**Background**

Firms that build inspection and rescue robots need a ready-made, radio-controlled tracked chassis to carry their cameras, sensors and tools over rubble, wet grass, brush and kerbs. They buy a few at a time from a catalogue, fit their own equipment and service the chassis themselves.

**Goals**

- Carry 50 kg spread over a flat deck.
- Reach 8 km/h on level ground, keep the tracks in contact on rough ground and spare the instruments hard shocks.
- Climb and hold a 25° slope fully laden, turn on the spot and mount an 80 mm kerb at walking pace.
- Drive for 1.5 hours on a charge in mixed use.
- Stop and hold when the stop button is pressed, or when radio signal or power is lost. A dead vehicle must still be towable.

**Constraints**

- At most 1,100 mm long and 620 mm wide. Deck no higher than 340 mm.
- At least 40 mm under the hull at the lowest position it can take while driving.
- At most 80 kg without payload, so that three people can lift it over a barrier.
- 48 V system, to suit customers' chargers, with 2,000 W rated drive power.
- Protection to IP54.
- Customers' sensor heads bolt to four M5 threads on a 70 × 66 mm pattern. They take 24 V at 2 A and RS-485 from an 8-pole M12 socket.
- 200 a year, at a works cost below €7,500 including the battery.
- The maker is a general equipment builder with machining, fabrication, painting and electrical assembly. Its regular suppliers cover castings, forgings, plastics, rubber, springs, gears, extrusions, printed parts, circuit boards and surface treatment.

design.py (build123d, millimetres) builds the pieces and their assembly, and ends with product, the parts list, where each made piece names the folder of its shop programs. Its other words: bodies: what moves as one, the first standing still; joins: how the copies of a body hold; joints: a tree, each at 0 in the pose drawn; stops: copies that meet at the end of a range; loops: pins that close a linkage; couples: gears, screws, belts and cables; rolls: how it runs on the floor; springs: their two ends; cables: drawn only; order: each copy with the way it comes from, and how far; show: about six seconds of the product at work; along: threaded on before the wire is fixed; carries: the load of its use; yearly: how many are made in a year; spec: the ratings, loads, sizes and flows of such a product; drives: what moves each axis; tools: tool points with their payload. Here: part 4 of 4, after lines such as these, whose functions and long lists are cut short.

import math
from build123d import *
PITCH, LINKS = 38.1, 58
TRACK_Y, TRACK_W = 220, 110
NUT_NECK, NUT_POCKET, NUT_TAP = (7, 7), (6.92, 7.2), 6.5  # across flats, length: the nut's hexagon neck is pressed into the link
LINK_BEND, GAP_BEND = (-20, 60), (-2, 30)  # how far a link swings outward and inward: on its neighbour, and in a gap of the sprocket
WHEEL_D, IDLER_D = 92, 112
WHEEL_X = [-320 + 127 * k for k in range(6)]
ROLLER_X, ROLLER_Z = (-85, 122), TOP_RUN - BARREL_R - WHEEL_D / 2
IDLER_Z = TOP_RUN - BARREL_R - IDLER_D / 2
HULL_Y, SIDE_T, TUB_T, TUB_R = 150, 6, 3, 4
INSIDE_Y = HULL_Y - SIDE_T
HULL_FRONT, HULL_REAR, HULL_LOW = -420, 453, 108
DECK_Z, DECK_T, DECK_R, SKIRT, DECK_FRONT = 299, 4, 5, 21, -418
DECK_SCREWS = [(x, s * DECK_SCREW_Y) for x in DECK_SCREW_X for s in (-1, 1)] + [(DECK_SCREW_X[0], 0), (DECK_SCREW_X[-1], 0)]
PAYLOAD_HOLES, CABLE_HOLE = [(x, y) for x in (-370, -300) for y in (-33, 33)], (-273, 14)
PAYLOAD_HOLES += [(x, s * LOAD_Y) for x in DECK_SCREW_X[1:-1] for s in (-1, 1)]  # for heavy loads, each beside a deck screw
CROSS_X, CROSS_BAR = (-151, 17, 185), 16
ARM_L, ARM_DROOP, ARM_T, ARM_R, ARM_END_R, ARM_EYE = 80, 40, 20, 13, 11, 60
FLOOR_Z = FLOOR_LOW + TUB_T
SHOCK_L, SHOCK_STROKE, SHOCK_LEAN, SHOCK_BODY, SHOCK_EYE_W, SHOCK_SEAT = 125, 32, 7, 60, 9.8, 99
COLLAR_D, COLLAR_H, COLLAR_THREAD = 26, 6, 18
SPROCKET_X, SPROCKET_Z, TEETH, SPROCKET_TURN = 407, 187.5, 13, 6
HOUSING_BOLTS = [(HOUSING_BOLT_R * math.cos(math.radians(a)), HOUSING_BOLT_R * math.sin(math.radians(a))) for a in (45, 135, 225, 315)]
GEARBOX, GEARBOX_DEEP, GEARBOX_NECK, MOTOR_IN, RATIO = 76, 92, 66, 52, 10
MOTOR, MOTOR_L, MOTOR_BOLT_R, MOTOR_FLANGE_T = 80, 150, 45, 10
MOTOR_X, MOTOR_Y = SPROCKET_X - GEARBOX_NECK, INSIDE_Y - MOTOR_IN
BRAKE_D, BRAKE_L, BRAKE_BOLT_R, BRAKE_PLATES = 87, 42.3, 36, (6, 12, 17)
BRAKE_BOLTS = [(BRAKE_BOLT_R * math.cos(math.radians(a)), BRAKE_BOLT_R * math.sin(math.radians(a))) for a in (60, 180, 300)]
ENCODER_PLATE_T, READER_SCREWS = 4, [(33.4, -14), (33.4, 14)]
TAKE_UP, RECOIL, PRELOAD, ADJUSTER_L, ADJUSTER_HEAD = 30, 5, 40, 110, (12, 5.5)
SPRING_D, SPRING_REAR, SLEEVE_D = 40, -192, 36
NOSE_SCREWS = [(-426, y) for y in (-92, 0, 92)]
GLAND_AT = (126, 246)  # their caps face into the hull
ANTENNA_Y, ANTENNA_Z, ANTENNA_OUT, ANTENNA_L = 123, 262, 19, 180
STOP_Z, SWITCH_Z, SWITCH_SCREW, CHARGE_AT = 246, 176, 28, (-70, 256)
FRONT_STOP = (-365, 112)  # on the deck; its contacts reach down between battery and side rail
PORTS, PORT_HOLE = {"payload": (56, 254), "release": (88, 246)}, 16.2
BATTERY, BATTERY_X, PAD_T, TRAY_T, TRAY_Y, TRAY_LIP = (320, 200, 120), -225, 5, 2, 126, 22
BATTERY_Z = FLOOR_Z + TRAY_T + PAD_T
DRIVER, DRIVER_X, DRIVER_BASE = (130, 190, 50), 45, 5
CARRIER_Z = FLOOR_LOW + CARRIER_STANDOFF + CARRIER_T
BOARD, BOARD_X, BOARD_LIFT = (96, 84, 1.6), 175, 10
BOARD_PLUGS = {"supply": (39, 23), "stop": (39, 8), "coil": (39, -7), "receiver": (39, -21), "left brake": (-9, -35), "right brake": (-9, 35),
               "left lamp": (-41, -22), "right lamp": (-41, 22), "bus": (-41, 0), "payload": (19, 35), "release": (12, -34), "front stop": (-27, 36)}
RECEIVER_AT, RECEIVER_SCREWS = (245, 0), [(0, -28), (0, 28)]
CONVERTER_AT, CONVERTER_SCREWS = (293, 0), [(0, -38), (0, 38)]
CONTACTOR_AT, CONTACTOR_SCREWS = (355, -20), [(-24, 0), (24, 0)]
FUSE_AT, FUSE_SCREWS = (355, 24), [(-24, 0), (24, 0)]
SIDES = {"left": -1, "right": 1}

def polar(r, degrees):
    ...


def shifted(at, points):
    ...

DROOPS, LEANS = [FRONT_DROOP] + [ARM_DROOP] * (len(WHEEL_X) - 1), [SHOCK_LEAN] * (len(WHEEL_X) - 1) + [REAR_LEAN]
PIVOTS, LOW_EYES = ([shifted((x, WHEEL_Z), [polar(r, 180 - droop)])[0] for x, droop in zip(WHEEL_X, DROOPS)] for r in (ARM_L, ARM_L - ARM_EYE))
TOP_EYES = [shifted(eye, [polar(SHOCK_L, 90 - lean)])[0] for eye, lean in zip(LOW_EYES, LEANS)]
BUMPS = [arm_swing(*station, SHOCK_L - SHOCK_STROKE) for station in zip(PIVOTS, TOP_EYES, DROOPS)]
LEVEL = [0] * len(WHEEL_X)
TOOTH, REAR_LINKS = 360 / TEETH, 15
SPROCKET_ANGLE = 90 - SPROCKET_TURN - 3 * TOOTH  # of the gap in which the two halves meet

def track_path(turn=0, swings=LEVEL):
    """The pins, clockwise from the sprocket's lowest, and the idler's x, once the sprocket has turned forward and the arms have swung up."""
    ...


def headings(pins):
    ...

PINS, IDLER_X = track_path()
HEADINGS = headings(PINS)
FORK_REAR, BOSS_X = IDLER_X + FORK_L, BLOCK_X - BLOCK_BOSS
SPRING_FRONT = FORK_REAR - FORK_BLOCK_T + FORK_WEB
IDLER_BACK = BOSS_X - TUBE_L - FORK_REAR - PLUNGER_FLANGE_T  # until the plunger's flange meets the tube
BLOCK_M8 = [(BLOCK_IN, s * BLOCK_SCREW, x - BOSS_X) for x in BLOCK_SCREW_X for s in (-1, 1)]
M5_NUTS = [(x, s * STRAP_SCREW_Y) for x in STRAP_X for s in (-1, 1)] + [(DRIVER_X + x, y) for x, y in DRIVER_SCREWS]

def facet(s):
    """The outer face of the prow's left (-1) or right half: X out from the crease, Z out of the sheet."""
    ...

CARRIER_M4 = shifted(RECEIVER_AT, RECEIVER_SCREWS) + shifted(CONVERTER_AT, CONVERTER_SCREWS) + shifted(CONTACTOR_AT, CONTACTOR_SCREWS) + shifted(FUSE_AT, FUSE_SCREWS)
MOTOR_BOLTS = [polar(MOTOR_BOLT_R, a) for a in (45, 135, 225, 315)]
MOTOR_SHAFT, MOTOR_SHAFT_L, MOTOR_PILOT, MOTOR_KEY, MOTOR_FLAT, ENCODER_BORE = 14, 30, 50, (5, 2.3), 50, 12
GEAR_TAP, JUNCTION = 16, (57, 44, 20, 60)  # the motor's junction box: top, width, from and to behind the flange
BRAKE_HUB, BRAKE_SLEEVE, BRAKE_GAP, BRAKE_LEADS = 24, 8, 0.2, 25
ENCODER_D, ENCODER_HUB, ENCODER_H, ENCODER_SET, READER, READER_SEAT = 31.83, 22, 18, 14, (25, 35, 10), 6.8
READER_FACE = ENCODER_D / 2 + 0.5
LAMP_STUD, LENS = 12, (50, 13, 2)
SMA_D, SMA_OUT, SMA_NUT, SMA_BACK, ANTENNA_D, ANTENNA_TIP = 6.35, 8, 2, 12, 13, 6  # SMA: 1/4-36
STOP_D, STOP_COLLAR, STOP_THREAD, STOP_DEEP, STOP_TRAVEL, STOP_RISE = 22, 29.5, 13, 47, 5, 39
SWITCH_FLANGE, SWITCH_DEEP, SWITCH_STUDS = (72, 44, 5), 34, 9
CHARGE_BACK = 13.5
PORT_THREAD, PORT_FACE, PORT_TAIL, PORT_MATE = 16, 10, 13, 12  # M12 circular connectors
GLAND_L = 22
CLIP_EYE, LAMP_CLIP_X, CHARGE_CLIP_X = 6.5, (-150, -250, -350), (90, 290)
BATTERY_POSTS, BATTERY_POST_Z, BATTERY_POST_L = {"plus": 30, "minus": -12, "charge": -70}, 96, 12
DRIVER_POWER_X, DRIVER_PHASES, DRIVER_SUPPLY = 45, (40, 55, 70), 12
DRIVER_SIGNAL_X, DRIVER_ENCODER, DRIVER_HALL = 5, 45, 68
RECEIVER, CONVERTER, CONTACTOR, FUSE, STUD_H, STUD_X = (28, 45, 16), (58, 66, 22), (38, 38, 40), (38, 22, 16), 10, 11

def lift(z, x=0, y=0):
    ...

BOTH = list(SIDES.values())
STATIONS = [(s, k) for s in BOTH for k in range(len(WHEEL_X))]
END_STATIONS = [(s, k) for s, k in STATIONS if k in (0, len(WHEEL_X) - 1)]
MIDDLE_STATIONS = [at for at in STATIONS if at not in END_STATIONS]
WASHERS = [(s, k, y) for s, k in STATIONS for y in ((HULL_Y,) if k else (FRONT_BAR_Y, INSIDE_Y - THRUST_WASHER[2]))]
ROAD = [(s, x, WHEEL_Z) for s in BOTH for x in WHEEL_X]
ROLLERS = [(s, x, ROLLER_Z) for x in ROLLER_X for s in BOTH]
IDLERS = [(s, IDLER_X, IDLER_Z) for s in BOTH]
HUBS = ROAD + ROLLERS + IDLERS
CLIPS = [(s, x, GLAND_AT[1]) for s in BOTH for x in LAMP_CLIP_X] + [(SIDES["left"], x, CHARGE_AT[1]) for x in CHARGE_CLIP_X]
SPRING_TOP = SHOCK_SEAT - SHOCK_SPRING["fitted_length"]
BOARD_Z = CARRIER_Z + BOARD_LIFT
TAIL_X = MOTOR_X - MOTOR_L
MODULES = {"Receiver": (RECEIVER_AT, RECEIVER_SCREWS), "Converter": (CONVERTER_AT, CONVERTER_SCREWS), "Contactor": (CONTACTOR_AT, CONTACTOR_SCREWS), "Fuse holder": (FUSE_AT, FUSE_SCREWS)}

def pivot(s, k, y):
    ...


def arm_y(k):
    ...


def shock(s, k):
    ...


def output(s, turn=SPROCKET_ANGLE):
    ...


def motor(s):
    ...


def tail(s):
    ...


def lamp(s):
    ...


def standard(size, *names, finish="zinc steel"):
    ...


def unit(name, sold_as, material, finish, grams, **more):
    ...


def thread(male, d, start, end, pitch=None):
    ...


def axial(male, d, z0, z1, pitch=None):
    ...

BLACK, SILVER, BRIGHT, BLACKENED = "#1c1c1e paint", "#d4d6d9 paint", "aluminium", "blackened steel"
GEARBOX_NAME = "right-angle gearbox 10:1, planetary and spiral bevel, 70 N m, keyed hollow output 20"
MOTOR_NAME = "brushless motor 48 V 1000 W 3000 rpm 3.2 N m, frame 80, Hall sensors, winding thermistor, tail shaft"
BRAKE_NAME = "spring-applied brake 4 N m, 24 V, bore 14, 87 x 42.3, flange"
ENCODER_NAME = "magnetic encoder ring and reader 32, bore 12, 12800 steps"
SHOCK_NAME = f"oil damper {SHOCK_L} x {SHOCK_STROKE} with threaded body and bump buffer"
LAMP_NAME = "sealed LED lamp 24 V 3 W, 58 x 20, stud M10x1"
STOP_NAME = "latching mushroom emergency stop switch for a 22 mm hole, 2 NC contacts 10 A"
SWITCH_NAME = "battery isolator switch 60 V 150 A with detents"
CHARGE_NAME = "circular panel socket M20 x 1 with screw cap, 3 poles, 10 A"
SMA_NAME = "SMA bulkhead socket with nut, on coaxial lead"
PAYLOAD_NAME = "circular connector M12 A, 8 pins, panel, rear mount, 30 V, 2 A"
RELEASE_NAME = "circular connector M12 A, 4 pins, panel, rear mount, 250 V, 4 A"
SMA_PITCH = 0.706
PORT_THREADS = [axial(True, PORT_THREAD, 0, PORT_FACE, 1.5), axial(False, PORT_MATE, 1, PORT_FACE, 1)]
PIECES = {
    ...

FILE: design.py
    **unit("Guide bush", "wrapped composite bush 16 x 18 x 20", "steel, bronze and PTFE", "bright steel", 8), **unit("Wiper", "rod wiper 16 x 22 x 3, metal case, nbr", "rubber", "black rubber", 1.5),
    **unit("Feather key", "parallel key DIN6885 A 6 x 6 x 25, steel C45", "steel C45", "bright steel", 6.7), **unit("Tube key", "parallel key DIN6885 A 6 x 6 x 16, steel C45", "steel C45", "bright steel", 4.2),
    **unit("Gap pad", "thermal gap pad 88 x 50 x 2.5, silicone, 3 W/mK, one side adhesive", "silicone", "grey rubber", 30),
    **unit("Arm bush", "flanged composite bush 15 x 17 x 9, flange 23", "steel, bronze and PTFE", "bright steel", 4.7),
    **unit("Circlip", "bore circlip DIN 472 52 x 2, groove 55 x 2.15", "spring steel", BLACKENED, 8.8, flexible=True),
    **unit("Shaft seal", "rotary shaft seal 30 x 47 x 7, type AS, nbr", "rubber", "black rubber", 15.8),
    **unit("Hub key", "parallel key DIN6885 A 8 x 7 x 32, steel C45", "steel C45", "bright steel", 13.3), **unit("Gear key", "parallel key DIN6885 A 6 x 6 x 32, steel C45", "steel C45", "bright steel", 8.7),
    **unit("Board standoff", "brass board pillar M3, 10 high, with a stud of 6", "brass", "brass", 2.2, threads=[axial(True, 3, 0, -6), axial(False, 3, BOARD_LIFT, BOARD_LIFT - 6)]),
    **unit("Deck plug", "rubber blanking grommet for a 14 mm hole, 4 mm panel", "rubber EPDM", "black rubber", 1.2),
    **standard("GLAND M12", "Gland", finish="black plastic"), **unit("Gland nut", "nylon locknut for a cable gland M12 x 1.5", "PA6", "black plastic", 0.7, threads=[axial(False, 12, 0, 4, 1.5)]),
    **unit("Shock body", SHOCK_NAME, "aluminium", BLACK, 38, threads=[axial(True, COLLAR_THREAD, 10, SHOCK_BODY, 1)]), **unit("Shock rod", SHOCK_NAME, "steel", "dark grey paint", 32),

    **unit("Gearbox case", GEARBOX_NAME, "aluminium", "grey paint", 1350, threads=[*[thread(False, 8, (x, y, 0), (x, y, -GEAR_TAP)) for x, y in HOUSING_BOLTS],
                                                                                   *[thread(False, 6, (-GEARBOX_NECK, y, z - MOTOR_IN), (GEAR_TAP - GEARBOX_NECK, y, z - MOTOR_IN)) for y, z in MOTOR_BOLTS]]),
    **unit("Gearbox output", GEARBOX_NAME, "steel", "bright steel", 520), **unit("Gearbox input", GEARBOX_NAME, "steel", "bright steel", 200),
    **unit("Motor stator", MOTOR_NAME, "steel and aluminium", "black paint", 2300, threads=[thread(False, 4, (x, y, -MOTOR_L), (x, y, 12 - MOTOR_L)) for x, y in BRAKE_BOLTS]),
    **unit("Motor rotor", MOTOR_NAME, "steel", "bright steel", 900),
    **unit("Brake body", BRAKE_NAME, "mild steel S235", "zinc steel", 876), **unit("Brake plate", BRAKE_NAME, "mild steel S235", "grey steel", 207),
    **unit("Brake rotor", BRAKE_NAME, "steel hub, aluminium disc with linings", "black linings", 80),
    **unit("Encoder reader", ENCODER_NAME, "zinc die casting", "zinc", 32),
    **unit("Encoder ring", ENCODER_NAME, "mild steel S235", BLACKENED, 70, threads=[thread(False, 3, (x * ENCODER_HUB / 2, y * ENCODER_HUB / 2, ENCODER_SET), (x * ENCODER_BORE / 2, y * ENCODER_BORE / 2, ENCODER_SET)) for x, y in ((1, 0), (0, 1))]),
    **unit("Lamp bezel", LAMP_NAME, "aluminium", "black paint", 18, threads=[axial(True, 10, 0, -LAMP_STUD, 1)]), **unit("Lamp lens", LAMP_NAME, "PC", "#fffbe6 plastic", 2),
    **unit("Lamp nut", "thin panel nut M10x1, hexagon 14, 3 thick, brass", "brass", "nickel", 2.5, threads=[axial(False, 10, 0, 3, 1)]),
    **unit("Battery", "lithium battery pack 48 V 30 Ah with protection board (BMS) and thermistor", "lithium cells in a case", "#27468c plastic", 10000),
    **unit("Motor driver", "two-channel brushless motor driver 48 V 2 x 50 A, Hall, encoder, thermistor and enable inputs, RS-485", "aluminium", "dark grey paint", 1200),
    **unit("Receiver", "2.4 GHz radio receiver 5 V, i-BUS, two antenna leads, failsafe", "ABS", "black plastic", 20),
    **unit("Converter", "DC-DC converter 48 V to 24 V 5 A with input fuse", "aluminium", BRIGHT, 160),
    **unit("Contactor", "DC contactor 100 A, coil 24 V 5 W, with auxiliary contact and precharge resistor", "PA6", "black plastic", 200),
    **unit("Fuse holder", "MIDI fuse holder with fuse 80 A 58 V", "PA6", "black plastic", 45),
    **unit("Stop button body", STOP_NAME, "PA6", "black plastic", 14, threads=[axial(True, STOP_D, -STOP_THREAD, -0.5, 1.5)]), **unit("Stop button head", STOP_NAME, "PA6", "red plastic", 14),
    **unit("Stop button nut", STOP_NAME, "PA6", "grey plastic", 4, threads=[axial(False, STOP_D, 0, 6, 1.5)]), **unit("Stop button contacts", STOP_NAME, "PA6", "grey plastic", 28),
    **unit("Main switch body", SWITCH_NAME, "PA6", "black plastic", 110), **unit("Main switch knob", SWITCH_NAME, "PA6", "red plastic", 15),
    **unit("Charge socket", CHARGE_NAME, "zinc alloy, nickel plated", "nickel", 20, threads=[axial(True, 20, 0, 13, 1)]),
    **unit("Charge socket nut", CHARGE_NAME, "brass, nickel plated", "nickel", 2.4, threads=[axial(False, 20, 0, 2, 1)]),
    **unit("Charge socket cap", CHARGE_NAME, "brass, nickel plated", "nickel", 10, threads=[axial(False, 20, 6, 13, 1)]),
    **unit("Payload socket", PAYLOAD_NAME, "brass, nickel plated", "nickel", 20, threads=PORT_THREADS), **unit("Release socket", RELEASE_NAME, "brass, nickel plated", "nickel", 20, threads=PORT_THREADS),
    **unit("Socket nut", "thin locknut M16 x 1.5, 19 across flats", "brass, nickel plated", "nickel", 2.8, threads=[axial(False, PORT_THREAD, 0, 3, 1.5)]),
    **unit("Bridge plug", "sealed M12 A jumper plug, 8 pins, two pairs bridged", "TPU", "black plastic", 12, threads=[axial(True, PORT_MATE, -0.5, -7, 1)]),
    **unit("Release socket cap", "screw cap for an M12 socket", "PA6", "black plastic", 1.5, threads=[axial(True, PORT_MATE, -0.5, -7, 1)]),
    **unit("Antenna socket", SMA_NAME, "brass", "brass", 4, threads=[axial(True, SMA_D, -TUB_T, SMA_OUT, SMA_PITCH)]),
    **unit("Antenna nut", SMA_NAME, "brass", "brass", 0.5, threads=[axial(False, SMA_D, 0, SMA_NUT, SMA_PITCH)]),
    **unit("Antenna", "2.4 GHz whip antenna 5 dBi with swivel SMA plug", "TPE", "black plastic", 22, threads=[axial(False, SMA_D, SMA_NUT + 0.5, SMA_OUT, SMA_PITCH)]),
}


def nth(index, *names, each=1):
    """The copies that belong to the index-th of several like units."""
    return [f"{name}-{index * each + k + 1}" for name in names for k in range(each)]


def every(name, count):
    return nth(0, name, each=count)


def put(copies, way=None, travel=40):
    return {"put": copies, **({"from": list(way), "travel": travel} if way else {})}


def steer(copies, *moves):
    return {"put": copies, "path": [list(move) for move in moves]}


def group(name, *steps):
    return {"group": name, "steps": list(steps)}


def slope(degrees):
    along, up = polar(1, degrees)
    return along, 0, up


def point(place):
    return list(place.position)


ABOVE, BELOW, AHEAD, BEHIND, LEFT, RIGHT = (0, 0, 1), (0, 0, -1), (-1, 0, 0), (1, 0, 0), (0, -1, 0), (0, 1, 0)
bodies, joins, joints, stops, loops, springs, couples, drives, order = {"hull": ["Hull tub-1"]}, [], [], [], [], [], [], [], []


def joint(name, kind, on, copies, at, axis, **more):
    bodies[name] = copies
    joints.append({"name": name, "type": kind, "on": on, "moves": name, "at": list(at), "axis": list(axis), **more})


def wheel(name, index, on):
    """Two discs screwed together over their bearings, or an idler with its bearings pressed in. Gives what stays with the axle."""
    s, x, z = HUBS[index]
    out, inboard = (0, s, 0), (0, -s, 0)
    inner, outer, spacer = nth(index, "Wheel bearing inner", each=2), nth(index, "Wheel bearing outer", each=2), nth(index, "Bearing spacer")
    if HUBS[index] in IDLERS:
        discs, screws = nth(IDLERS.index(HUBS[index]), "Idler wheel"), []
    else:
        discs, screws = nth(index, "Wheel disc", each=2), nth(index, "Disc screw", each=3)
    joint(name, "hinge", on, discs + outer + screws, (x, s * TRACK_Y, z), LEFT, after=STANDING)
    joins.extend([[outer[0], discs[-1], "press"], [outer[1], discs[0], "press"]])
    steps = [put(discs[:1]), put([inner[1], outer[1]], inboard if screws else out), put(spacer, inboard), put([inner[0], outer[0]], inboard)]
    order.append(group(name, *steps, *[put(copies, inboard) for copies in (discs[1:], screws) if copies]))
    return inner + spacer


# Each link is a body of its own, with the pin and nut that it holds. The first lies in a gap of the sprocket, where only the track's pull keeps it;
# the others follow from it both ways round the loop, and the pin at TRACK_JOIN closes it.
TRACK_JOIN = 29


def leader(k):
    """The link that the k-th hangs on."""
    return k - 1 if k < TRACK_JOIN else (k + 1) % LINKS


def wrapped(degrees):
    return (degrees + 180) % 360 - 180


def gear_pose(sides, turn=0, swings=LEVEL):
    """The hinges of the taut track, and the idler's travel, for a turn of the sprocket and swings of the arms."""
    pins, idler_x = track_path(turn, swings)
    turns = [now - drawn for now, drawn in zip(headings(pins), HEADINGS)]
    pose = {f"link {k + 1}": wrapped(turns[k] - (turns[leader(k)] if k else turn)) for k in range(LINKS)} | {"tensioner": max(idler_x - IDLER_X, -TAKE_UP)}
    return {f"{side} {name}": round(value, 5) for side in sides for name, value in pose.items()} | {"left drive": turn}


def arm_pose(sides, swings):
    return {f"{side} arm {k + 1}": swing for side in sides for k, swing in enumerate(swings)}


def shock_pose(sides, swings):
    pose = {}
    for k, swing in enumerate(swings):
        (x, z), (top_x, top_z) = shifted(PIVOTS[k], [polar(ARM_EYE, swing - DROOPS[k])])[0], TOP_EYES[k]
        pose |= {f"shock {k + 1}": LEANS[k] - math.degrees(math.atan2(top_x - x, top_z - z)), f"shock rod {k + 1}": SHOCK_L - math.hypot(top_x - x, top_z - z)}
    return {f"{side} {name}": round(value, 5) for side in sides for name, value in pose.items()}


def but(pose, *moving):
    return {name: value for name, value in pose.items() if name not in moving}


STANDING = gear_pose(SIDES) | arm_pose(SIDES, LEVEL) | shock_pose(SIDES, LEVEL)

# Every screw of the running gear goes in with threadlocker, and every screw through a wall with thread sealant; neither is listed as a join

# The welded hull. The pivot bars set its width, and stand on mandrels in their pilot holes for welding.
# Each pivot pin's seat is then reamed in line through plate and bar, to its depth from the plate's outer face.
joins += [[plate, part, "weld"] for plate in every("Side plate", 2) for part in ("Hull tub-1", "Front rail-1", "Rear rail-1")]
joins += [[*nth(i, "Side plate", "Side rail"), "weld"] for i in range(2)] + [["Hull tub-1", rail_, "weld"] for rail_ in ("Front rail-1", "Rear rail-1")]
joins += [[bar, plate, "weld"] for bar in every("Pivot bar", len(PIVOTS) - 1) for plate in every("Side plate", 2)] + [[part, "Hull tub-1", "weld"] for part in ("Front bar-1", *every("Grab handle", 2))]
joins += [[insert, "Hull tub-1", "press"] for insert in every("Floor nut", len(M5_NUTS)) + every("Carrier standoff", 4)]
order += [put(["Hull tub-1"]), put(every("Floor nut", len(M5_NUTS)), BELOW), put(every("Carrier standoff", 4), BELOW), put(["Front bar-1", *every("Pivot bar", len(PIVOTS) - 1)], BELOW),
          put(["Side plate-1"], LEFT), put(["Side plate-2"], RIGHT), put(["Front rail-1", "Rear rail-1"], ABOVE), put(every("Side rail", 2), ABOVE), put(every("Grab handle", 2), BEHIND)]

for i, (side, s) in enumerate(SIDES.items()):
    out, inboard = (0, s, 0), (0, -s, 0)
    order += [put(nth(i, "Roller axle") + nth(2 + i, "Roller axle"), out), put(nth(i, "Roller nut") + nth(2 + i, "Roller nut"), inboard)]
    order += [put(nth(i, name, each=len(PIVOTS)), way) for name, way in (("Shock post", out), ("Post washer", inboard), ("Post screw", inboard))]

    # Suspension
    for k, travel in enumerate(zip(LEVEL, BUMPS)):
        n, place = STATIONS.index((s, k)), shock(s, k)
        arm_, shock_, rod_, wheel_ = (f"{side} {what} {k + 1}" for what in ("arm", "shock", "shock rod", "wheel"))
        bushes, damper, eyes, shut = nth(n, "Arm bush", each=2), nth(n, "Shock body", "Shock rod"), nth(n, "Shock screw", each=2), slope(90 - LEANS[k])
        lever = nth(n - i - 1, "Swing arm") if k else nth(i, "Front arm")
        coil = nth(END_STATIONS.index((s, k)), "End spring") if (s, k) in END_STATIONS else nth(MIDDLE_STATIONS.index((s, k)), "Shock spring")
        washers = [f"Thrust washer-{m + 1}" for m, at in enumerate(WASHERS) if at[:2] == (s, k)]
        joint(arm_, "hinge", "hull", lever + nth(n, "Wheel axle", "Axle washer", "Axle screw") + coil + bushes + eyes[1:], point(pivot(s, k, arm_y(k))), LEFT, range=list(travel), holds_by="load", after=but(STANDING, arm_, shock_, rod_))
        joint(shock_, "hinge", "hull", nth(n, "Shock body", "Preload collar", "Collar screw"), point(place), LEFT)
        joint(rod_, "slide", shock_, damper[1:], point(place), shut, range=[0, SHOCK_STROKE])
        loops.append({"between": [rod_, arm_], "at": point(place * lift(SHOCK_L)), "axis": list(LEFT)})
        springs.append({"copy": coil[0], "from": [shock_, point(place * lift(SPRING_TOP))], "to": [rod_, point(place * lift(SHOCK_SEAT))]})
        stops += [{"joint": arm_, "at": angle, "between": damper} for angle in travel]
        joins += [[b, *lever, "press"] for b in bushes]
        order.append(group(arm_, put(lever), put(bushes[:1], out), put(bushes[1:], inboard), put(nth(n, "Wheel axle"), out)))
        order += [put(washers, out), put([f"@{arm_}"], out, 120)] if k else [put(washers, BELOW), put([f"@{arm_}"], BELOW, 60)]
        order += [put(nth(n, "Pivot pin"), out, 90), group(shock_, put(damper), put(coil, shut, 120), put(nth(n, "Preload collar"), shut), put(nth(n, "Collar screw"), slope(-LEANS[k]), 10)),
                  put([f"@{shock_}"], out, 120), put(eyes, out)]
        bodies[arm_] += wheel(wheel_, n, arm_)
        order += [put([f"@{wheel_}"], out, 80), put(nth(n, "Axle washer"), out), put(nth(n, "Axle screw"), out)]

    # Return rollers
    for k in range(len(ROLLER_X)):
        wheel(f"{side} roller {k + 1}", len(ROAD) + 2 * k + i, "hull")
        order.append(put([f"@{side} roller {k + 1}"], out, 80))

    # Idler and tensioner. It runs forward as far as the rising wheels slacken the track.
    fork, idler = f"{side} tensioner", f"{side} idler"
    plates, screws, ends = nth(i, "Fork plate", each=2), nth(i, "Fork screw", each=4), nth(i, "Idler screw", each=2)
    dowels, guides = nth(i, "Fork dowel", each=2), nth(i, "Guide bush", each=2)
    slack = but(STANDING | arm_pose([side], BUMPS) | shock_pose([side], BUMPS) | gear_pose([side], swings=BUMPS), fork)
    joint(fork, "slide", "hull", nth(i, "Fork block", "Plunger", "Plunger screw", "Adjusting screw", "Idler axle", "Idler spacer", "Track spring") + dowels + plates + screws + ends,
          (FORK_REAR, s * TRACK_Y, IDLER_Z), BEHIND, range=[-TAKE_UP, IDLER_BACK], holds_by="load", after=slack)
    bodies[fork] += wheel(idler, len(ROAD + ROLLERS) + i, fork)
    stops += [{"joint": fork, "at": -TAKE_UP, "between": nth(i, "Adjusting screw", "Guide tube")}, {"joint": fork, "at": IDLER_BACK, "between": nth(i, "Plunger", "Guide tube")}]
    springs.append({"copy": nth(i, "Track spring")[0], "from": ["hull", [SPRING_REAR, s * TRACK_Y, IDLER_Z]], "to": [fork, [SPRING_FRONT, s * TRACK_Y, IDLER_Z]]})
    joins += [[part, *nth(i, "Guide tube"), "press"] for part in guides + nth(i, "Wiper", "Tensioner block")] + [[dowel, *nth(i, "Plunger"), "press"] for dowel in dowels]
    joins += [[*nth(i, "Hook dowel", "Roller spacer"), "press"], [*nth(i, "Feather key", "Guide tube"), "glue"]]  # glue: retaining compound, which also seals the key's window
    order += [group(f"{side} fork", put(nth(i, "Plunger")), put(dowels, AHEAD, 10), put(nth(i, "Fork block"), AHEAD), put(nth(i, "Plunger screw"), AHEAD),
                    put(plates[1:], inboard), put(screws[2:], inboard), put(nth(i, "Idler axle"), out), put(ends[1:], inboard), put([f"@{idler}"], out, 80), put(nth(i, "Idler spacer"), out),
                    put(plates[:1], out), put(screws[:2] + ends[:1], out)),
              group(fork, put(nth(i, "Guide tube")), put(guides[1:], AHEAD, 100), put(guides[:1], AHEAD), put(nth(i, "Wiper"), AHEAD), put(nth(i, "Spring sleeve"), BEHIND, 50),
                    put(nth(i, "Feather key", "Tube key"), inboard, 15), put(nth(i, "Tensioner block"), BEHIND), put(nth(i, "Tube screw"), out), put(nth(i, "Track spring"), AHEAD, 150),
                    put([f"@{side} fork"], AHEAD, 150), put(nth(i, "Adjusting screw"), BEHIND, 120)),
              steer([f"@{fork}"], (-14, 0, 0), (0, s * 130, 0)), put(nth(i, "Block screw", each=len(BLOCK_M8)), inboard)]

    # A bracket ties the first roller's axle to the tensioner's block
    order += [put(nth(len(ROAD) + i, "Axle washer"), out), put(nth(len(ROAD) + i, "Axle screw"), out),
              group(f"{side} hook", put(nth(i, "Roller spacer")), put(nth(i, "Side hook"), BEHIND), put(nth(i, "Hook dowel"), out)), put([f"@{side} hook"], out),
              put(nth(i, "Bracket plate"), out), put(nth(i, "Bracket screw", each=2) + nth(i, "Bracket washer"), out), put(nth(i, "Roller screw"), out, 50)]

    # Drive
    drive, rotor = f"{side} drive", f"{side} rotor"
    inner, outer, rings, ring_screws = nth(i, "Output bearing inner", each=2), nth(i, "Output bearing outer", each=2), nth(i, "Sprocket ring", each=2), nth(i, "Ring screw", each=2 * TEETH)
    motor_screws, set_screws, key_ways = nth(i, "Motor screw", each=4), nth(i, "Encoder set screw", each=2), [slope(SPROCKET_ANGLE + turn) for turn in (0, 180)]
    keys, key_screws = nth(i, "Hub key", each=2), nth(i, "Key screw", each=2)
    joint(drive, "hinge", "hull", nth(i, "Output shaft", "Gear key", "Seal sleeve", "Sprocket drum", "End cap", "End screw", "Gearbox output") + keys + key_screws + inner + rings + ring_screws, point(output(s)), LEFT, after=but(STANDING, "left drive"))
    joint(rotor, "hinge", "hull", nth(i, "Motor rotor", "Gearbox input", "Brake rotor", "Encoder ring") + set_screws, point(motor(s)), BEHIND)
    couples.append({"follows": rotor, "drive": drive, "ratio": s * RATIO, "between": nth(i, "Gearbox input", "Gearbox output"), "unit": True})
    drives.append({"joint": drive, "by": nth(i, "Motor stator", "Motor rotor"), "rated": 29, "peak": 60, "speed": 1800, "brake": True})
    joins += [[ring, *nth(i, "Output shaft"), "press"] for ring in inner] + [[*nth(i, "Shaft seal", "Bearing housing"), "press"]]
    joins += [[*nth(i, "Heat spreader", "Side plate"), "glue"], [*nth(i, "Gap pad", "Heat spreader"), "glue"]]  # glue: heat-conducting epoxy on bare metal; the pad's own
    order += [put(nth(i, "Heat spreader"), inboard), put(nth(i, "Gap pad"), inboard),
              group(f"{side} gearmotor", put(nth(i, "Gearbox case", "Gearbox output", "Gearbox input")), put(nth(i, "Motor stator", "Motor rotor"), AHEAD),
                    steer(motor_screws[::3], (-25, 0, 0), (0, 0, 60)), steer(motor_screws[1:3], (-25, 0, 0), (0, 0, -60)),
                    put(nth(i, "Brake body", "Brake plate", "Brake rotor"), AHEAD, 80), put(nth(i, "Encoder plate"), AHEAD), put(nth(i, "Brake screw", each=3), AHEAD, 60),
                    put(nth(i, "Encoder reader", "Encoder ring"), AHEAD), put(nth(i, "Reader screw", each=2), AHEAD), put(set_screws[:1], ABOVE, 10), put(set_screws[1:], RIGHT, 10)),
              steer([f"@{side} gearmotor"], (0, -s * 30, 0), (-30, 0, 0), (0, 0, 200)),
              group(f"{side} shaft", put(nth(i, "Output shaft")), put([inner[0], outer[0]], inboard, 80), put(nth(i, "Outer spacer"), out, 90), put([inner[1], outer[1]], out, 60)),
              group(f"{side} housing", put(nth(i, "Bearing housing")), put([f"@{side} shaft"], inboard, 110), put(nth(i, "Circlip"), inboard, 70), put(nth(i, "Housing O-ring"), inboard, 70),
                    put(nth(i, "Seal sleeve"), out, 50), put(nth(i, "Shaft seal"), out, 50), put(keys[:1] + nth(i, "Gear key"), key_ways[0], 10), put(keys[1:], key_ways[1], 10)),
              put([f"@{side} housing"], out, 100), put(nth(i, "Housing screw", each=4), out),
              group(f"{side} sprocket", put(nth(i, "Sprocket drum")), put(rings[:1], out), put(rings[1:], inboard), put(ring_screws[:TEETH], out), put(ring_screws[TEETH:], inboard)),
              put([f"@{side} sprocket"], out, 100), put(nth(i, "End cap"), out), put(nth(i, "End screw"), out), *[put([screw], way) for screw, way in zip(key_screws, key_ways)]]

    # Track: with the idler drawn back, the links are laid round the wheels, a nut is pressed into each, and the pins are screwed into the nuts.
    links, nuts, pins = (nth(i, name, each=LINKS) for name in ("Track link", "Track nut", "Track pin"))
    joins += [[nut, track_link, "press"] for nut, track_link in zip(nuts, links)]
    for k in [*range(TRACK_JOIN), *range(LINKS - 1, TRACK_JOIN - 1, -1)]:
        (x, z), way = (PINS[k], -1) if k < TRACK_JOIN else (PINS[leader(k)], 1)
        free = sorted(round(way * bend - wrapped(HEADINGS[k] - HEADINGS[leader(k)]), 2) for bend in (LINK_BEND if k else GAP_BEND))
        joint(f"{side} link {k + 1}", "hinge", f"{side} link {leader(k) + 1}" if k else drive, [links[k], pins[k], nuts[k]], (x, s * TRACK_Y, z), LEFT, range=free, limp=True)
    loops.append({"between": [f"{side} link {TRACK_JOIN}", f"{side} link {TRACK_JOIN + 1}"], "at": [PINS[TRACK_JOIN][0], s * TRACK_Y, PINS[TRACK_JOIN][1]], "axis": list(LEFT)})
    order += [put([c], slope(heading + 90), 60) for c, heading in zip(links, HEADINGS)]
    order += [steer([c for c, (_, z) in zip(nuts, PINS) if (z > IDLER_Z) == (up > 0)], (0, -s * NUT_NECK[1], 0), (0, 0, up)) for up in (250, -250)]
    order.append(put(pins, out, 125))

# Rear wall, nose, electrics and deck
joint("stop button", "slide", "hull", ["Stop button head-1"], (HULL_REAR + STOP_RISE, 0, STOP_Z), AHEAD, range=[0, STOP_TRAVEL], holds_by=["Stop button head-1", "Stop button body-1"])
joint("front stop button", "slide", "hull", ["Stop button head-2"], (*FRONT_STOP, DECK_Z + STOP_RISE), BELOW, range=[0, STOP_TRAVEL], holds_by=["Stop button head-2", "Stop button body-2"])
joint("main switch", "hinge", "hull", ["Main switch knob-1"], (HULL_REAR, 0, SWITCH_Z), BEHIND, range=[0, 90], holds_by=["Main switch knob-1", "Main switch body-1"])
joins += [["Nose top-1", "Nose front-1", "weld"], ["Nose top-1", "Nose recess-1", "weld"], ["Nose front-1", "Nose recess-1", "weld"], ["Nose front-1", "Nose floor-1", "weld"]]
joins += [[nut, "Nose floor-1", "press"] for nut in every("Nose nut", 2)] + [["Battery pad-1", "Battery tray-1", "glue"], ["Deck plug-1", "Deck-1", "snap"]]
joins += [[nut, "Deck-1", "press"] for nut in every("Payload nut", len(PAYLOAD_HOLES))] + [["Deck gasket-1", "Front rail-1", "glue"], ["Deck gasket-1", "Rear rail-1", "glue"]]
joins += [[f"Cable clip-{k + 1}", f"Side plate-{BOTH.index(s) + 1}", "glue"] for k, (s, _, _) in enumerate(CLIPS)]
order += [put(["Stop button body-1", "Stop button head-1"], BEHIND), steer(["Stop button nut-1"], (-45, 0, 0), (0, 0, 80)), steer(["Stop button contacts-1"], (-20, 0, 0), (0, 0, 80)),
          put(["Main switch body-1", "Main switch knob-1"], BEHIND), put(every("Switch screw", 2), BEHIND), steer(every("Switch nut", 2), (-45, 0, 0), (0, 0, 150)),
          steer(["Charge socket-1", "Payload socket-1", "Release socket-1", *every("Antenna socket", 2)], (-45, 0, 0), (0, 0, 80)),
          put(["Charge socket nut-1", *every("Socket nut", len(PORTS)), *every("Antenna nut", 2)], BEHIND), put(["Charge socket cap-1", "Bridge plug-1", "Release socket cap-1"], BEHIND),
          *[steer(nth(i, "Gland"), (45, 0, 0), (0, -s * 40, 0), (0, 0, 120)) for i, s in enumerate(BOTH)], put(every("Gland nut", 2), AHEAD),
          *[put([f"Cable clip-{k + 1}"], (0, -s, 0), 20) for k, (s, _, _) in enumerate(CLIPS)],
          put(["Deck gasket-1"], ABOVE), put(every("Deck spacer", len(DECK_SCREWS + NOSE_SCREWS)), ABOVE), put(["Handle-1"], AHEAD), put(every("Handle screw", 2), AHEAD),
          group("nose", put(["Nose floor-1"]), put(every("Nose nut", 2), AHEAD, 10), put(["Nose front-1"], AHEAD), put(["Nose recess-1"], BEHIND), put(["Nose top-1"], ABOVE),
                *[put(nth(i, "Lamp bezel", "Lamp lens"), facet(s).z_dir) for i, s in enumerate(BOTH)], *[put(nth(i, "Lamp nut"), -facet(s).z_dir, 15) for i, s in enumerate(BOTH)]),
          put(["@nose"], AHEAD, 100), put(every("Nose screw", len(NOSE_SCREWS)), ABOVE), put(every("Bonded seal ring", 2) + every("Bonded seal lip", 2), BEHIND), put(every("Nose foot screw", 2), BEHIND),
          group("electrics", put(["Carrier-1"]), put([*every("Board standoff", 4), *nth(0, *MODULES)], ABOVE), put(["Control board-1"], ABOVE), put(every("Board screw", 4) + every("Module screw", len(CARRIER_M4)), ABOVE)),
          put(["@electrics"], ABOVE, 200), put(every("Carrier screw", 4), ABOVE), put(["Motor driver-1", "Battery tray-1"], ABOVE, 200), put(every("Driver screw", 4), ABOVE),
          put(["Battery pad-1"], ABOVE, 200), put(["Battery-1"], ABOVE, 200), put(every("Battery strap", 2), ABOVE, 200), put(every("Strap screw", 4), ABOVE),
          put(every("Cross member", len(CROSS_X)), ABOVE), put(nth(0, "Cross member screw", each=len(CROSS_X)), LEFT), put(nth(1, "Cross member screw", each=len(CROSS_X)), RIGHT),
          group("deck", put(["Deck-1"]), put(every("Payload nut", len(PAYLOAD_HOLES)), BELOW), put(["Deck plug-1"], ABOVE),
                put(["Stop button body-2", "Stop button head-2"], ABOVE), put(["Stop button nut-2"], BELOW), put(["Stop button contacts-2"], BELOW)),
          put(["@deck"], ABOVE), put(every("Deck screw", len(DECK_SCREWS)), ABOVE), put(["Lifting bar-1"], ABOVE), put(every("Lifting screw", 2), ABOVE), put(every("Antenna", 2), BEHIND)]


# Supply rails
#   48 V, 80 A   battery -> fuse -> main switch -> contactor -> driver, and back to the battery; 16 mm2
#   24 V, 5 A    converter, fed behind the main switch -> control board; 1.5 mm2
#   24 V, 2 A    the board's self-resetting fuse -> payload socket
#   5 V, 0.5 A   the board's regulator -> its processor, bus driver and the receiver
# Loads and inputs
#   motors       each on its own driver channel, 25 A rated and 50 A peak: three leads of 6 mm2, and a cable for Hall sensors and thermistor;
#                the driver folds the current back from 110 C in a winding, and the pack's protection cuts off at 60 C in the cells
#   encoders     the driver's encoder inputs, shielded cable
#   brakes       24 V 0.85 A each, on the board's brake outputs, behind the stop buttons; their current dies against 33 V, so they fall in at once
#   contactor    coil 24 V 0.2 A, on the board's coil output, behind the stop buttons, clamped likewise; its auxiliary contact tells the driver
#                if it has welded, and its precharge resistor passes 50 mA at most
#   stop buttons two closed contacts each, in series: one feeds coil and brakes, the other the driver's enable input, and either stops the drives;
#                both loops run on through the payload socket, to a stop button on the payload or through the bridge plug
#   lamps        24 V 0.13 A each, on the board's lamp output, through glands in the front wall
#   driver       commanded by the board over RS-485; it reports speed, current, heat and the pack's voltage
#   payload      8-pole socket in the rear wall: 24 V, ground, the RS-485 bus for commands, odometry and the pack's state, and the two stop loops
#   release      4-pole socket in the rear wall: 24 V from outside lifts both brakes through diodes, so that a dead chassis can be towed
#   receiver     5 V and i-BUS from the board; a coaxial lead to each antenna; its stop switch, or a lost signal, drops coil and brakes
#   charger      socket in the rear wall -> the pack's protected charging port
def lead(d, colour, *way):
    return {"d": d, "finish": f"{colour} rubber", "through": [["hull", list(at), list(heading)] for at, heading in way]}


def post_of(name):
    return BATTERY_X + BATTERY[0] / 2 + BATTERY_POST_L, BATTERY_POSTS[name], BATTERY_Z + BATTERY_POST_Z


def on_driver(x, y):
    return DRIVER_X + x, y, FLOOR_Z + DRIVER[2]


def on_module(at, size, x, y=0, stud=0):
    return at[0] + x, at[1] + y, CARRIER_Z + size[2] + stud


def plug(name):
    return BOARD_X + BOARD_PLUGS[name][0], BOARD_PLUGS[name][1], BOARD_Z + BOARD[2]


FUSE_IN, FUSE_OUT = (on_module(FUSE_AT, FUSE, s * STUD_X, stud=STUD_H) for s in BOTH)
CONTACTOR_OUT, CONTACTOR_IN = (on_module(CONTACTOR_AT, CONTACTOR, s * STUD_X, stud=STUD_H) for s in BOTH)
SWITCH_OUT, SWITCH_IN = ((HULL_REAR - SWITCH_DEEP, s * SWITCH_STUDS, SWITCH_Z) for s in BOTH)
DRIVER_MINUS, DRIVER_PLUS = (on_driver(DRIVER_POWER_X, s * DRIVER_SUPPLY) for s in BOTH)
JUNCTION_X, JUNCTION_Z, POST_Z, CLIP_Y, LAMP_RUN_Z = MOTOR_X - JUNCTION[3], SPROCKET_Z + JUNCTION[0] - 7, post_of("plus")[2], INSIDE_Y - CLIP_EYE, 218
cables = [
    lead(7, "red", (post_of("plus"), BEHIND), ((296, FUSE_AT[1], POST_Z), BEHIND), (FUSE_IN, BELOW)),
    lead(7, "red", (FUSE_OUT, BEHIND), (SWITCH_IN, BEHIND)),
    lead(7, "red", (SWITCH_OUT, AHEAD), (CONTACTOR_IN, AHEAD)),
    lead(7, "red", (CONTACTOR_OUT, AHEAD), ((190, 0, 194), AHEAD), (DRIVER_PLUS, AHEAD)),
    lead(7, "black", (DRIVER_MINUS, ABOVE), ((40, -DRIVER_SUPPLY, POST_Z), AHEAD), (post_of("minus"), AHEAD)),
    lead(2.5, "red", (CONTACTOR_IN, ABOVE), ((340, -8, 212), AHEAD), (on_module(CONVERTER_AT, CONVERTER, 20), BELOW)),
    lead(2.5, "black", (DRIVER_MINUS, BEHIND), ((200, -DRIVER_SUPPLY, 186), BEHIND), ((284, 0, 180), BEHIND), (on_module(CONVERTER_AT, CONVERTER, 12), BELOW)),
    lead(4.5, "grey", (on_module(CONVERTER_AT, CONVERTER, -20, 22), ABOVE), ((244, 22, 188), AHEAD), (plug("supply"), BELOW)),
    lead(6, "black", (plug("payload"), ABOVE), ((250, 36, 236), BEHIND), ((HULL_REAR - TUB_T - PORT_TAIL, *PORTS["payload"]), BEHIND)),
    lead(4.5, "red", (plug("release"), ABOVE), ((240, -30, 232), BEHIND), ((335, 20, 232), (1, 1, 0)), ((HULL_REAR - TUB_T - PORT_TAIL, *PORTS["release"]), BEHIND)),
    lead(4.5, "yellow", (plug("stop"), ABOVE), ((275, 8, STOP_Z + 5), BEHIND), ((HULL_REAR - STOP_DEEP, 8, STOP_Z + 5), BEHIND)),
    lead(4.5, "yellow", (plug("front stop"), ABOVE), ((98, 40, 246), AHEAD), ((30, 36, 250), AHEAD), ((-65, 114, 243), AHEAD), ((-310, 114, 228), AHEAD),
         ((FRONT_STOP[0] + 8, FRONT_STOP[1] + 5, DECK_Z - STOP_DEEP), ABOVE)),
    lead(3.5, "grey", (plug("coil"), ABOVE), ((242, -7, 178), BEHIND), ((CONTACTOR_AT[0] - CONTACTOR[0] / 2, CONTACTOR_AT[1], CARRIER_Z + 33), BEHIND)),
    lead(3, "grey", (plug("receiver"), ABOVE), ((229, -19, 170), BEHIND), (on_module(RECEIVER_AT, RECEIVER, 0, -17), BELOW)),
    lead(5, "blue", (plug("bus"), ABOVE), ((92, 0, 216), AHEAD), (on_driver(DRIVER_SIGNAL_X, 0), BELOW)),
    lead(6, "black", (post_of("charge"), BEHIND), ((CHARGE_CLIP_X[0] - 10, -CLIP_Y, CHARGE_AT[1]), BEHIND), ((CHARGE_CLIP_X[1] + 10, -CLIP_Y, CHARGE_AT[1]), BEHIND), ((HULL_REAR - TUB_T - CHARGE_BACK, *CHARGE_AT), BEHIND)),
]
for side, s in SIDES.items():
    inboard = (0, -s, 0)
    for k, (y, colour) in enumerate(zip(DRIVER_PHASES, ("yellow", "green", "blue"))):
        row = s * (MOTOR_Y - 18 + 6 * k)
        cables.append(lead(5, colour, (on_driver(DRIVER_POWER_X, s * y), ABOVE), ((150, row, 246), BEHIND), ((JUNCTION_X, row, JUNCTION_Z), BEHIND)))
    cables += [
        lead(4.5, "grey", ((JUNCTION_X, s * (MOTOR_Y + 12), JUNCTION_Z), AHEAD), ((120, s * (MOTOR_Y + 12), 246), AHEAD), (on_driver(DRIVER_SIGNAL_X, s * DRIVER_HALL), BELOW)),
        lead(4.5, "black", (point(tail(s) * lift(BRAKE_L + ENCODER_PLATE_T + READER[2] / 2, READER_FACE + READER[0] + 4)), ABOVE), ((104, s * 80, 268), (-2, -s, 0)), (on_driver(DRIVER_SIGNAL_X, s * DRIVER_ENCODER), BELOW)),
        lead(3.5, "red", (point(tail(s) * lift(BRAKE_LEADS, BRAKE_D / 2)), ABOVE), ((TAIL_X - BRAKE_LEADS, s * 66, 262), inboard), ((*plug(f"{side} brake")[:2], 231), BELOW), (plug(f"{side} brake"), BELOW)),
        lead(2, "black", (on_module(RECEIVER_AT, RECEIVER, 8, s * 12), ABOVE), ((330, s * 50, ANTENNA_Z + 6), (2, s, 0)), ((HULL_REAR - SMA_BACK, s * ANTENNA_Y, ANTENNA_Z), BEHIND)),
        lead(4, "black", (plug(f"{side} lamp"), ABOVE), ((90, s * 24, LAMP_RUN_Z), AHEAD), ((30, s * 24, LAMP_RUN_Z), AHEAD), ((-70, s * 118, LAMP_RUN_Z), AHEAD),
             ((LAMP_CLIP_X[0] + 10, s * CLIP_Y, GLAND_AT[1]), AHEAD), ((LAMP_CLIP_X[-1] - 5, s * CLIP_Y, GLAND_AT[1]), AHEAD), ((HULL_FRONT + TUB_T + GLAND_L, s * GLAND_AT[0], GLAND_AT[1]), AHEAD),
             ((HULL_FRONT - 5, s * GLAND_AT[0], GLAND_AT[1]), AHEAD), ((-443, s * 98, 232), (0, -2 * s, -1)), (point(lamp(s) * lift(-LAMP_STUD)), facet(s).z_dir)),
    ]


SHOW_TEETH, SHOW_STEPS, SHOW_SECONDS, SHOW_SWING, RAMP = 5, 60, 4.8, 28, (1, 0.6, 0.2)


def run(teeth, pitching):
    """The sprockets have drawn the tracks on by so many links. A ramp lifts the front wheels (1) or the rear ones (-1), and the idlers take up the slack."""
    swings = [SHOW_SWING * share * max(pitching, 0) for share in RAMP] + [SHOW_SWING * share * max(-pitching, 0) for share in RAMP[::-1]]
    move = gear_pose(SIDES, teeth * TOOTH, swings) | arm_pose(SIDES, swings)
    for side in SIDES:
        move[f"{side} idler"] = math.degrees(2 * teeth * PITCH / IDLER_D)
        move |= {f"{side} {what} {k + 1}": math.degrees(2 * teeth * PITCH / WHEEL_D) for what, row in (("wheel", WHEEL_X), ("roller", ROLLER_X)) for k in range(len(row))}
    return move


journey = [{"move": run(SHOW_TEETH * k / SHOW_STEPS, math.sin(math.tau * k / SHOW_STEPS)), "seconds": SHOW_SECONDS / SHOW_STEPS, "steady": True} for k in range(1, SHOW_STEPS + 1)]
product = {
    "name": "Tracked robot chassis",
    "yearly": 200,
    "pieces": PIECES,
    "bodies": bodies,
    "joins": joins,
    "joints": joints,
    "stops": stops,
    "loops": loops,
    "springs": springs,
    "couples": couples,
    "drives": drives,
    "tools": [{"on": "Deck-1", "at": [0, 0, DECK_Z], "payload_kg": 50}],
    "carries": [{"on": ["Deck-1"], "newtons": 500}],
    "rolls": {"along": list(AHEAD), "wheels": [[f"{side} drive", nth(i, "Sprocket ring", each=2)[0]] for i, side in enumerate(SIDES)], "driven_by": "left drive"},
    "cables": cables,
    "order": order,
    "show": [{"light": True, "seconds": 0.5}, *journey, {"light": False, "seconds": 0.5}],
    "spec": {"size": [1000, 558, 442], "grams": 72700, "volts": 48, "watts": 2000, "ip": 54},
}
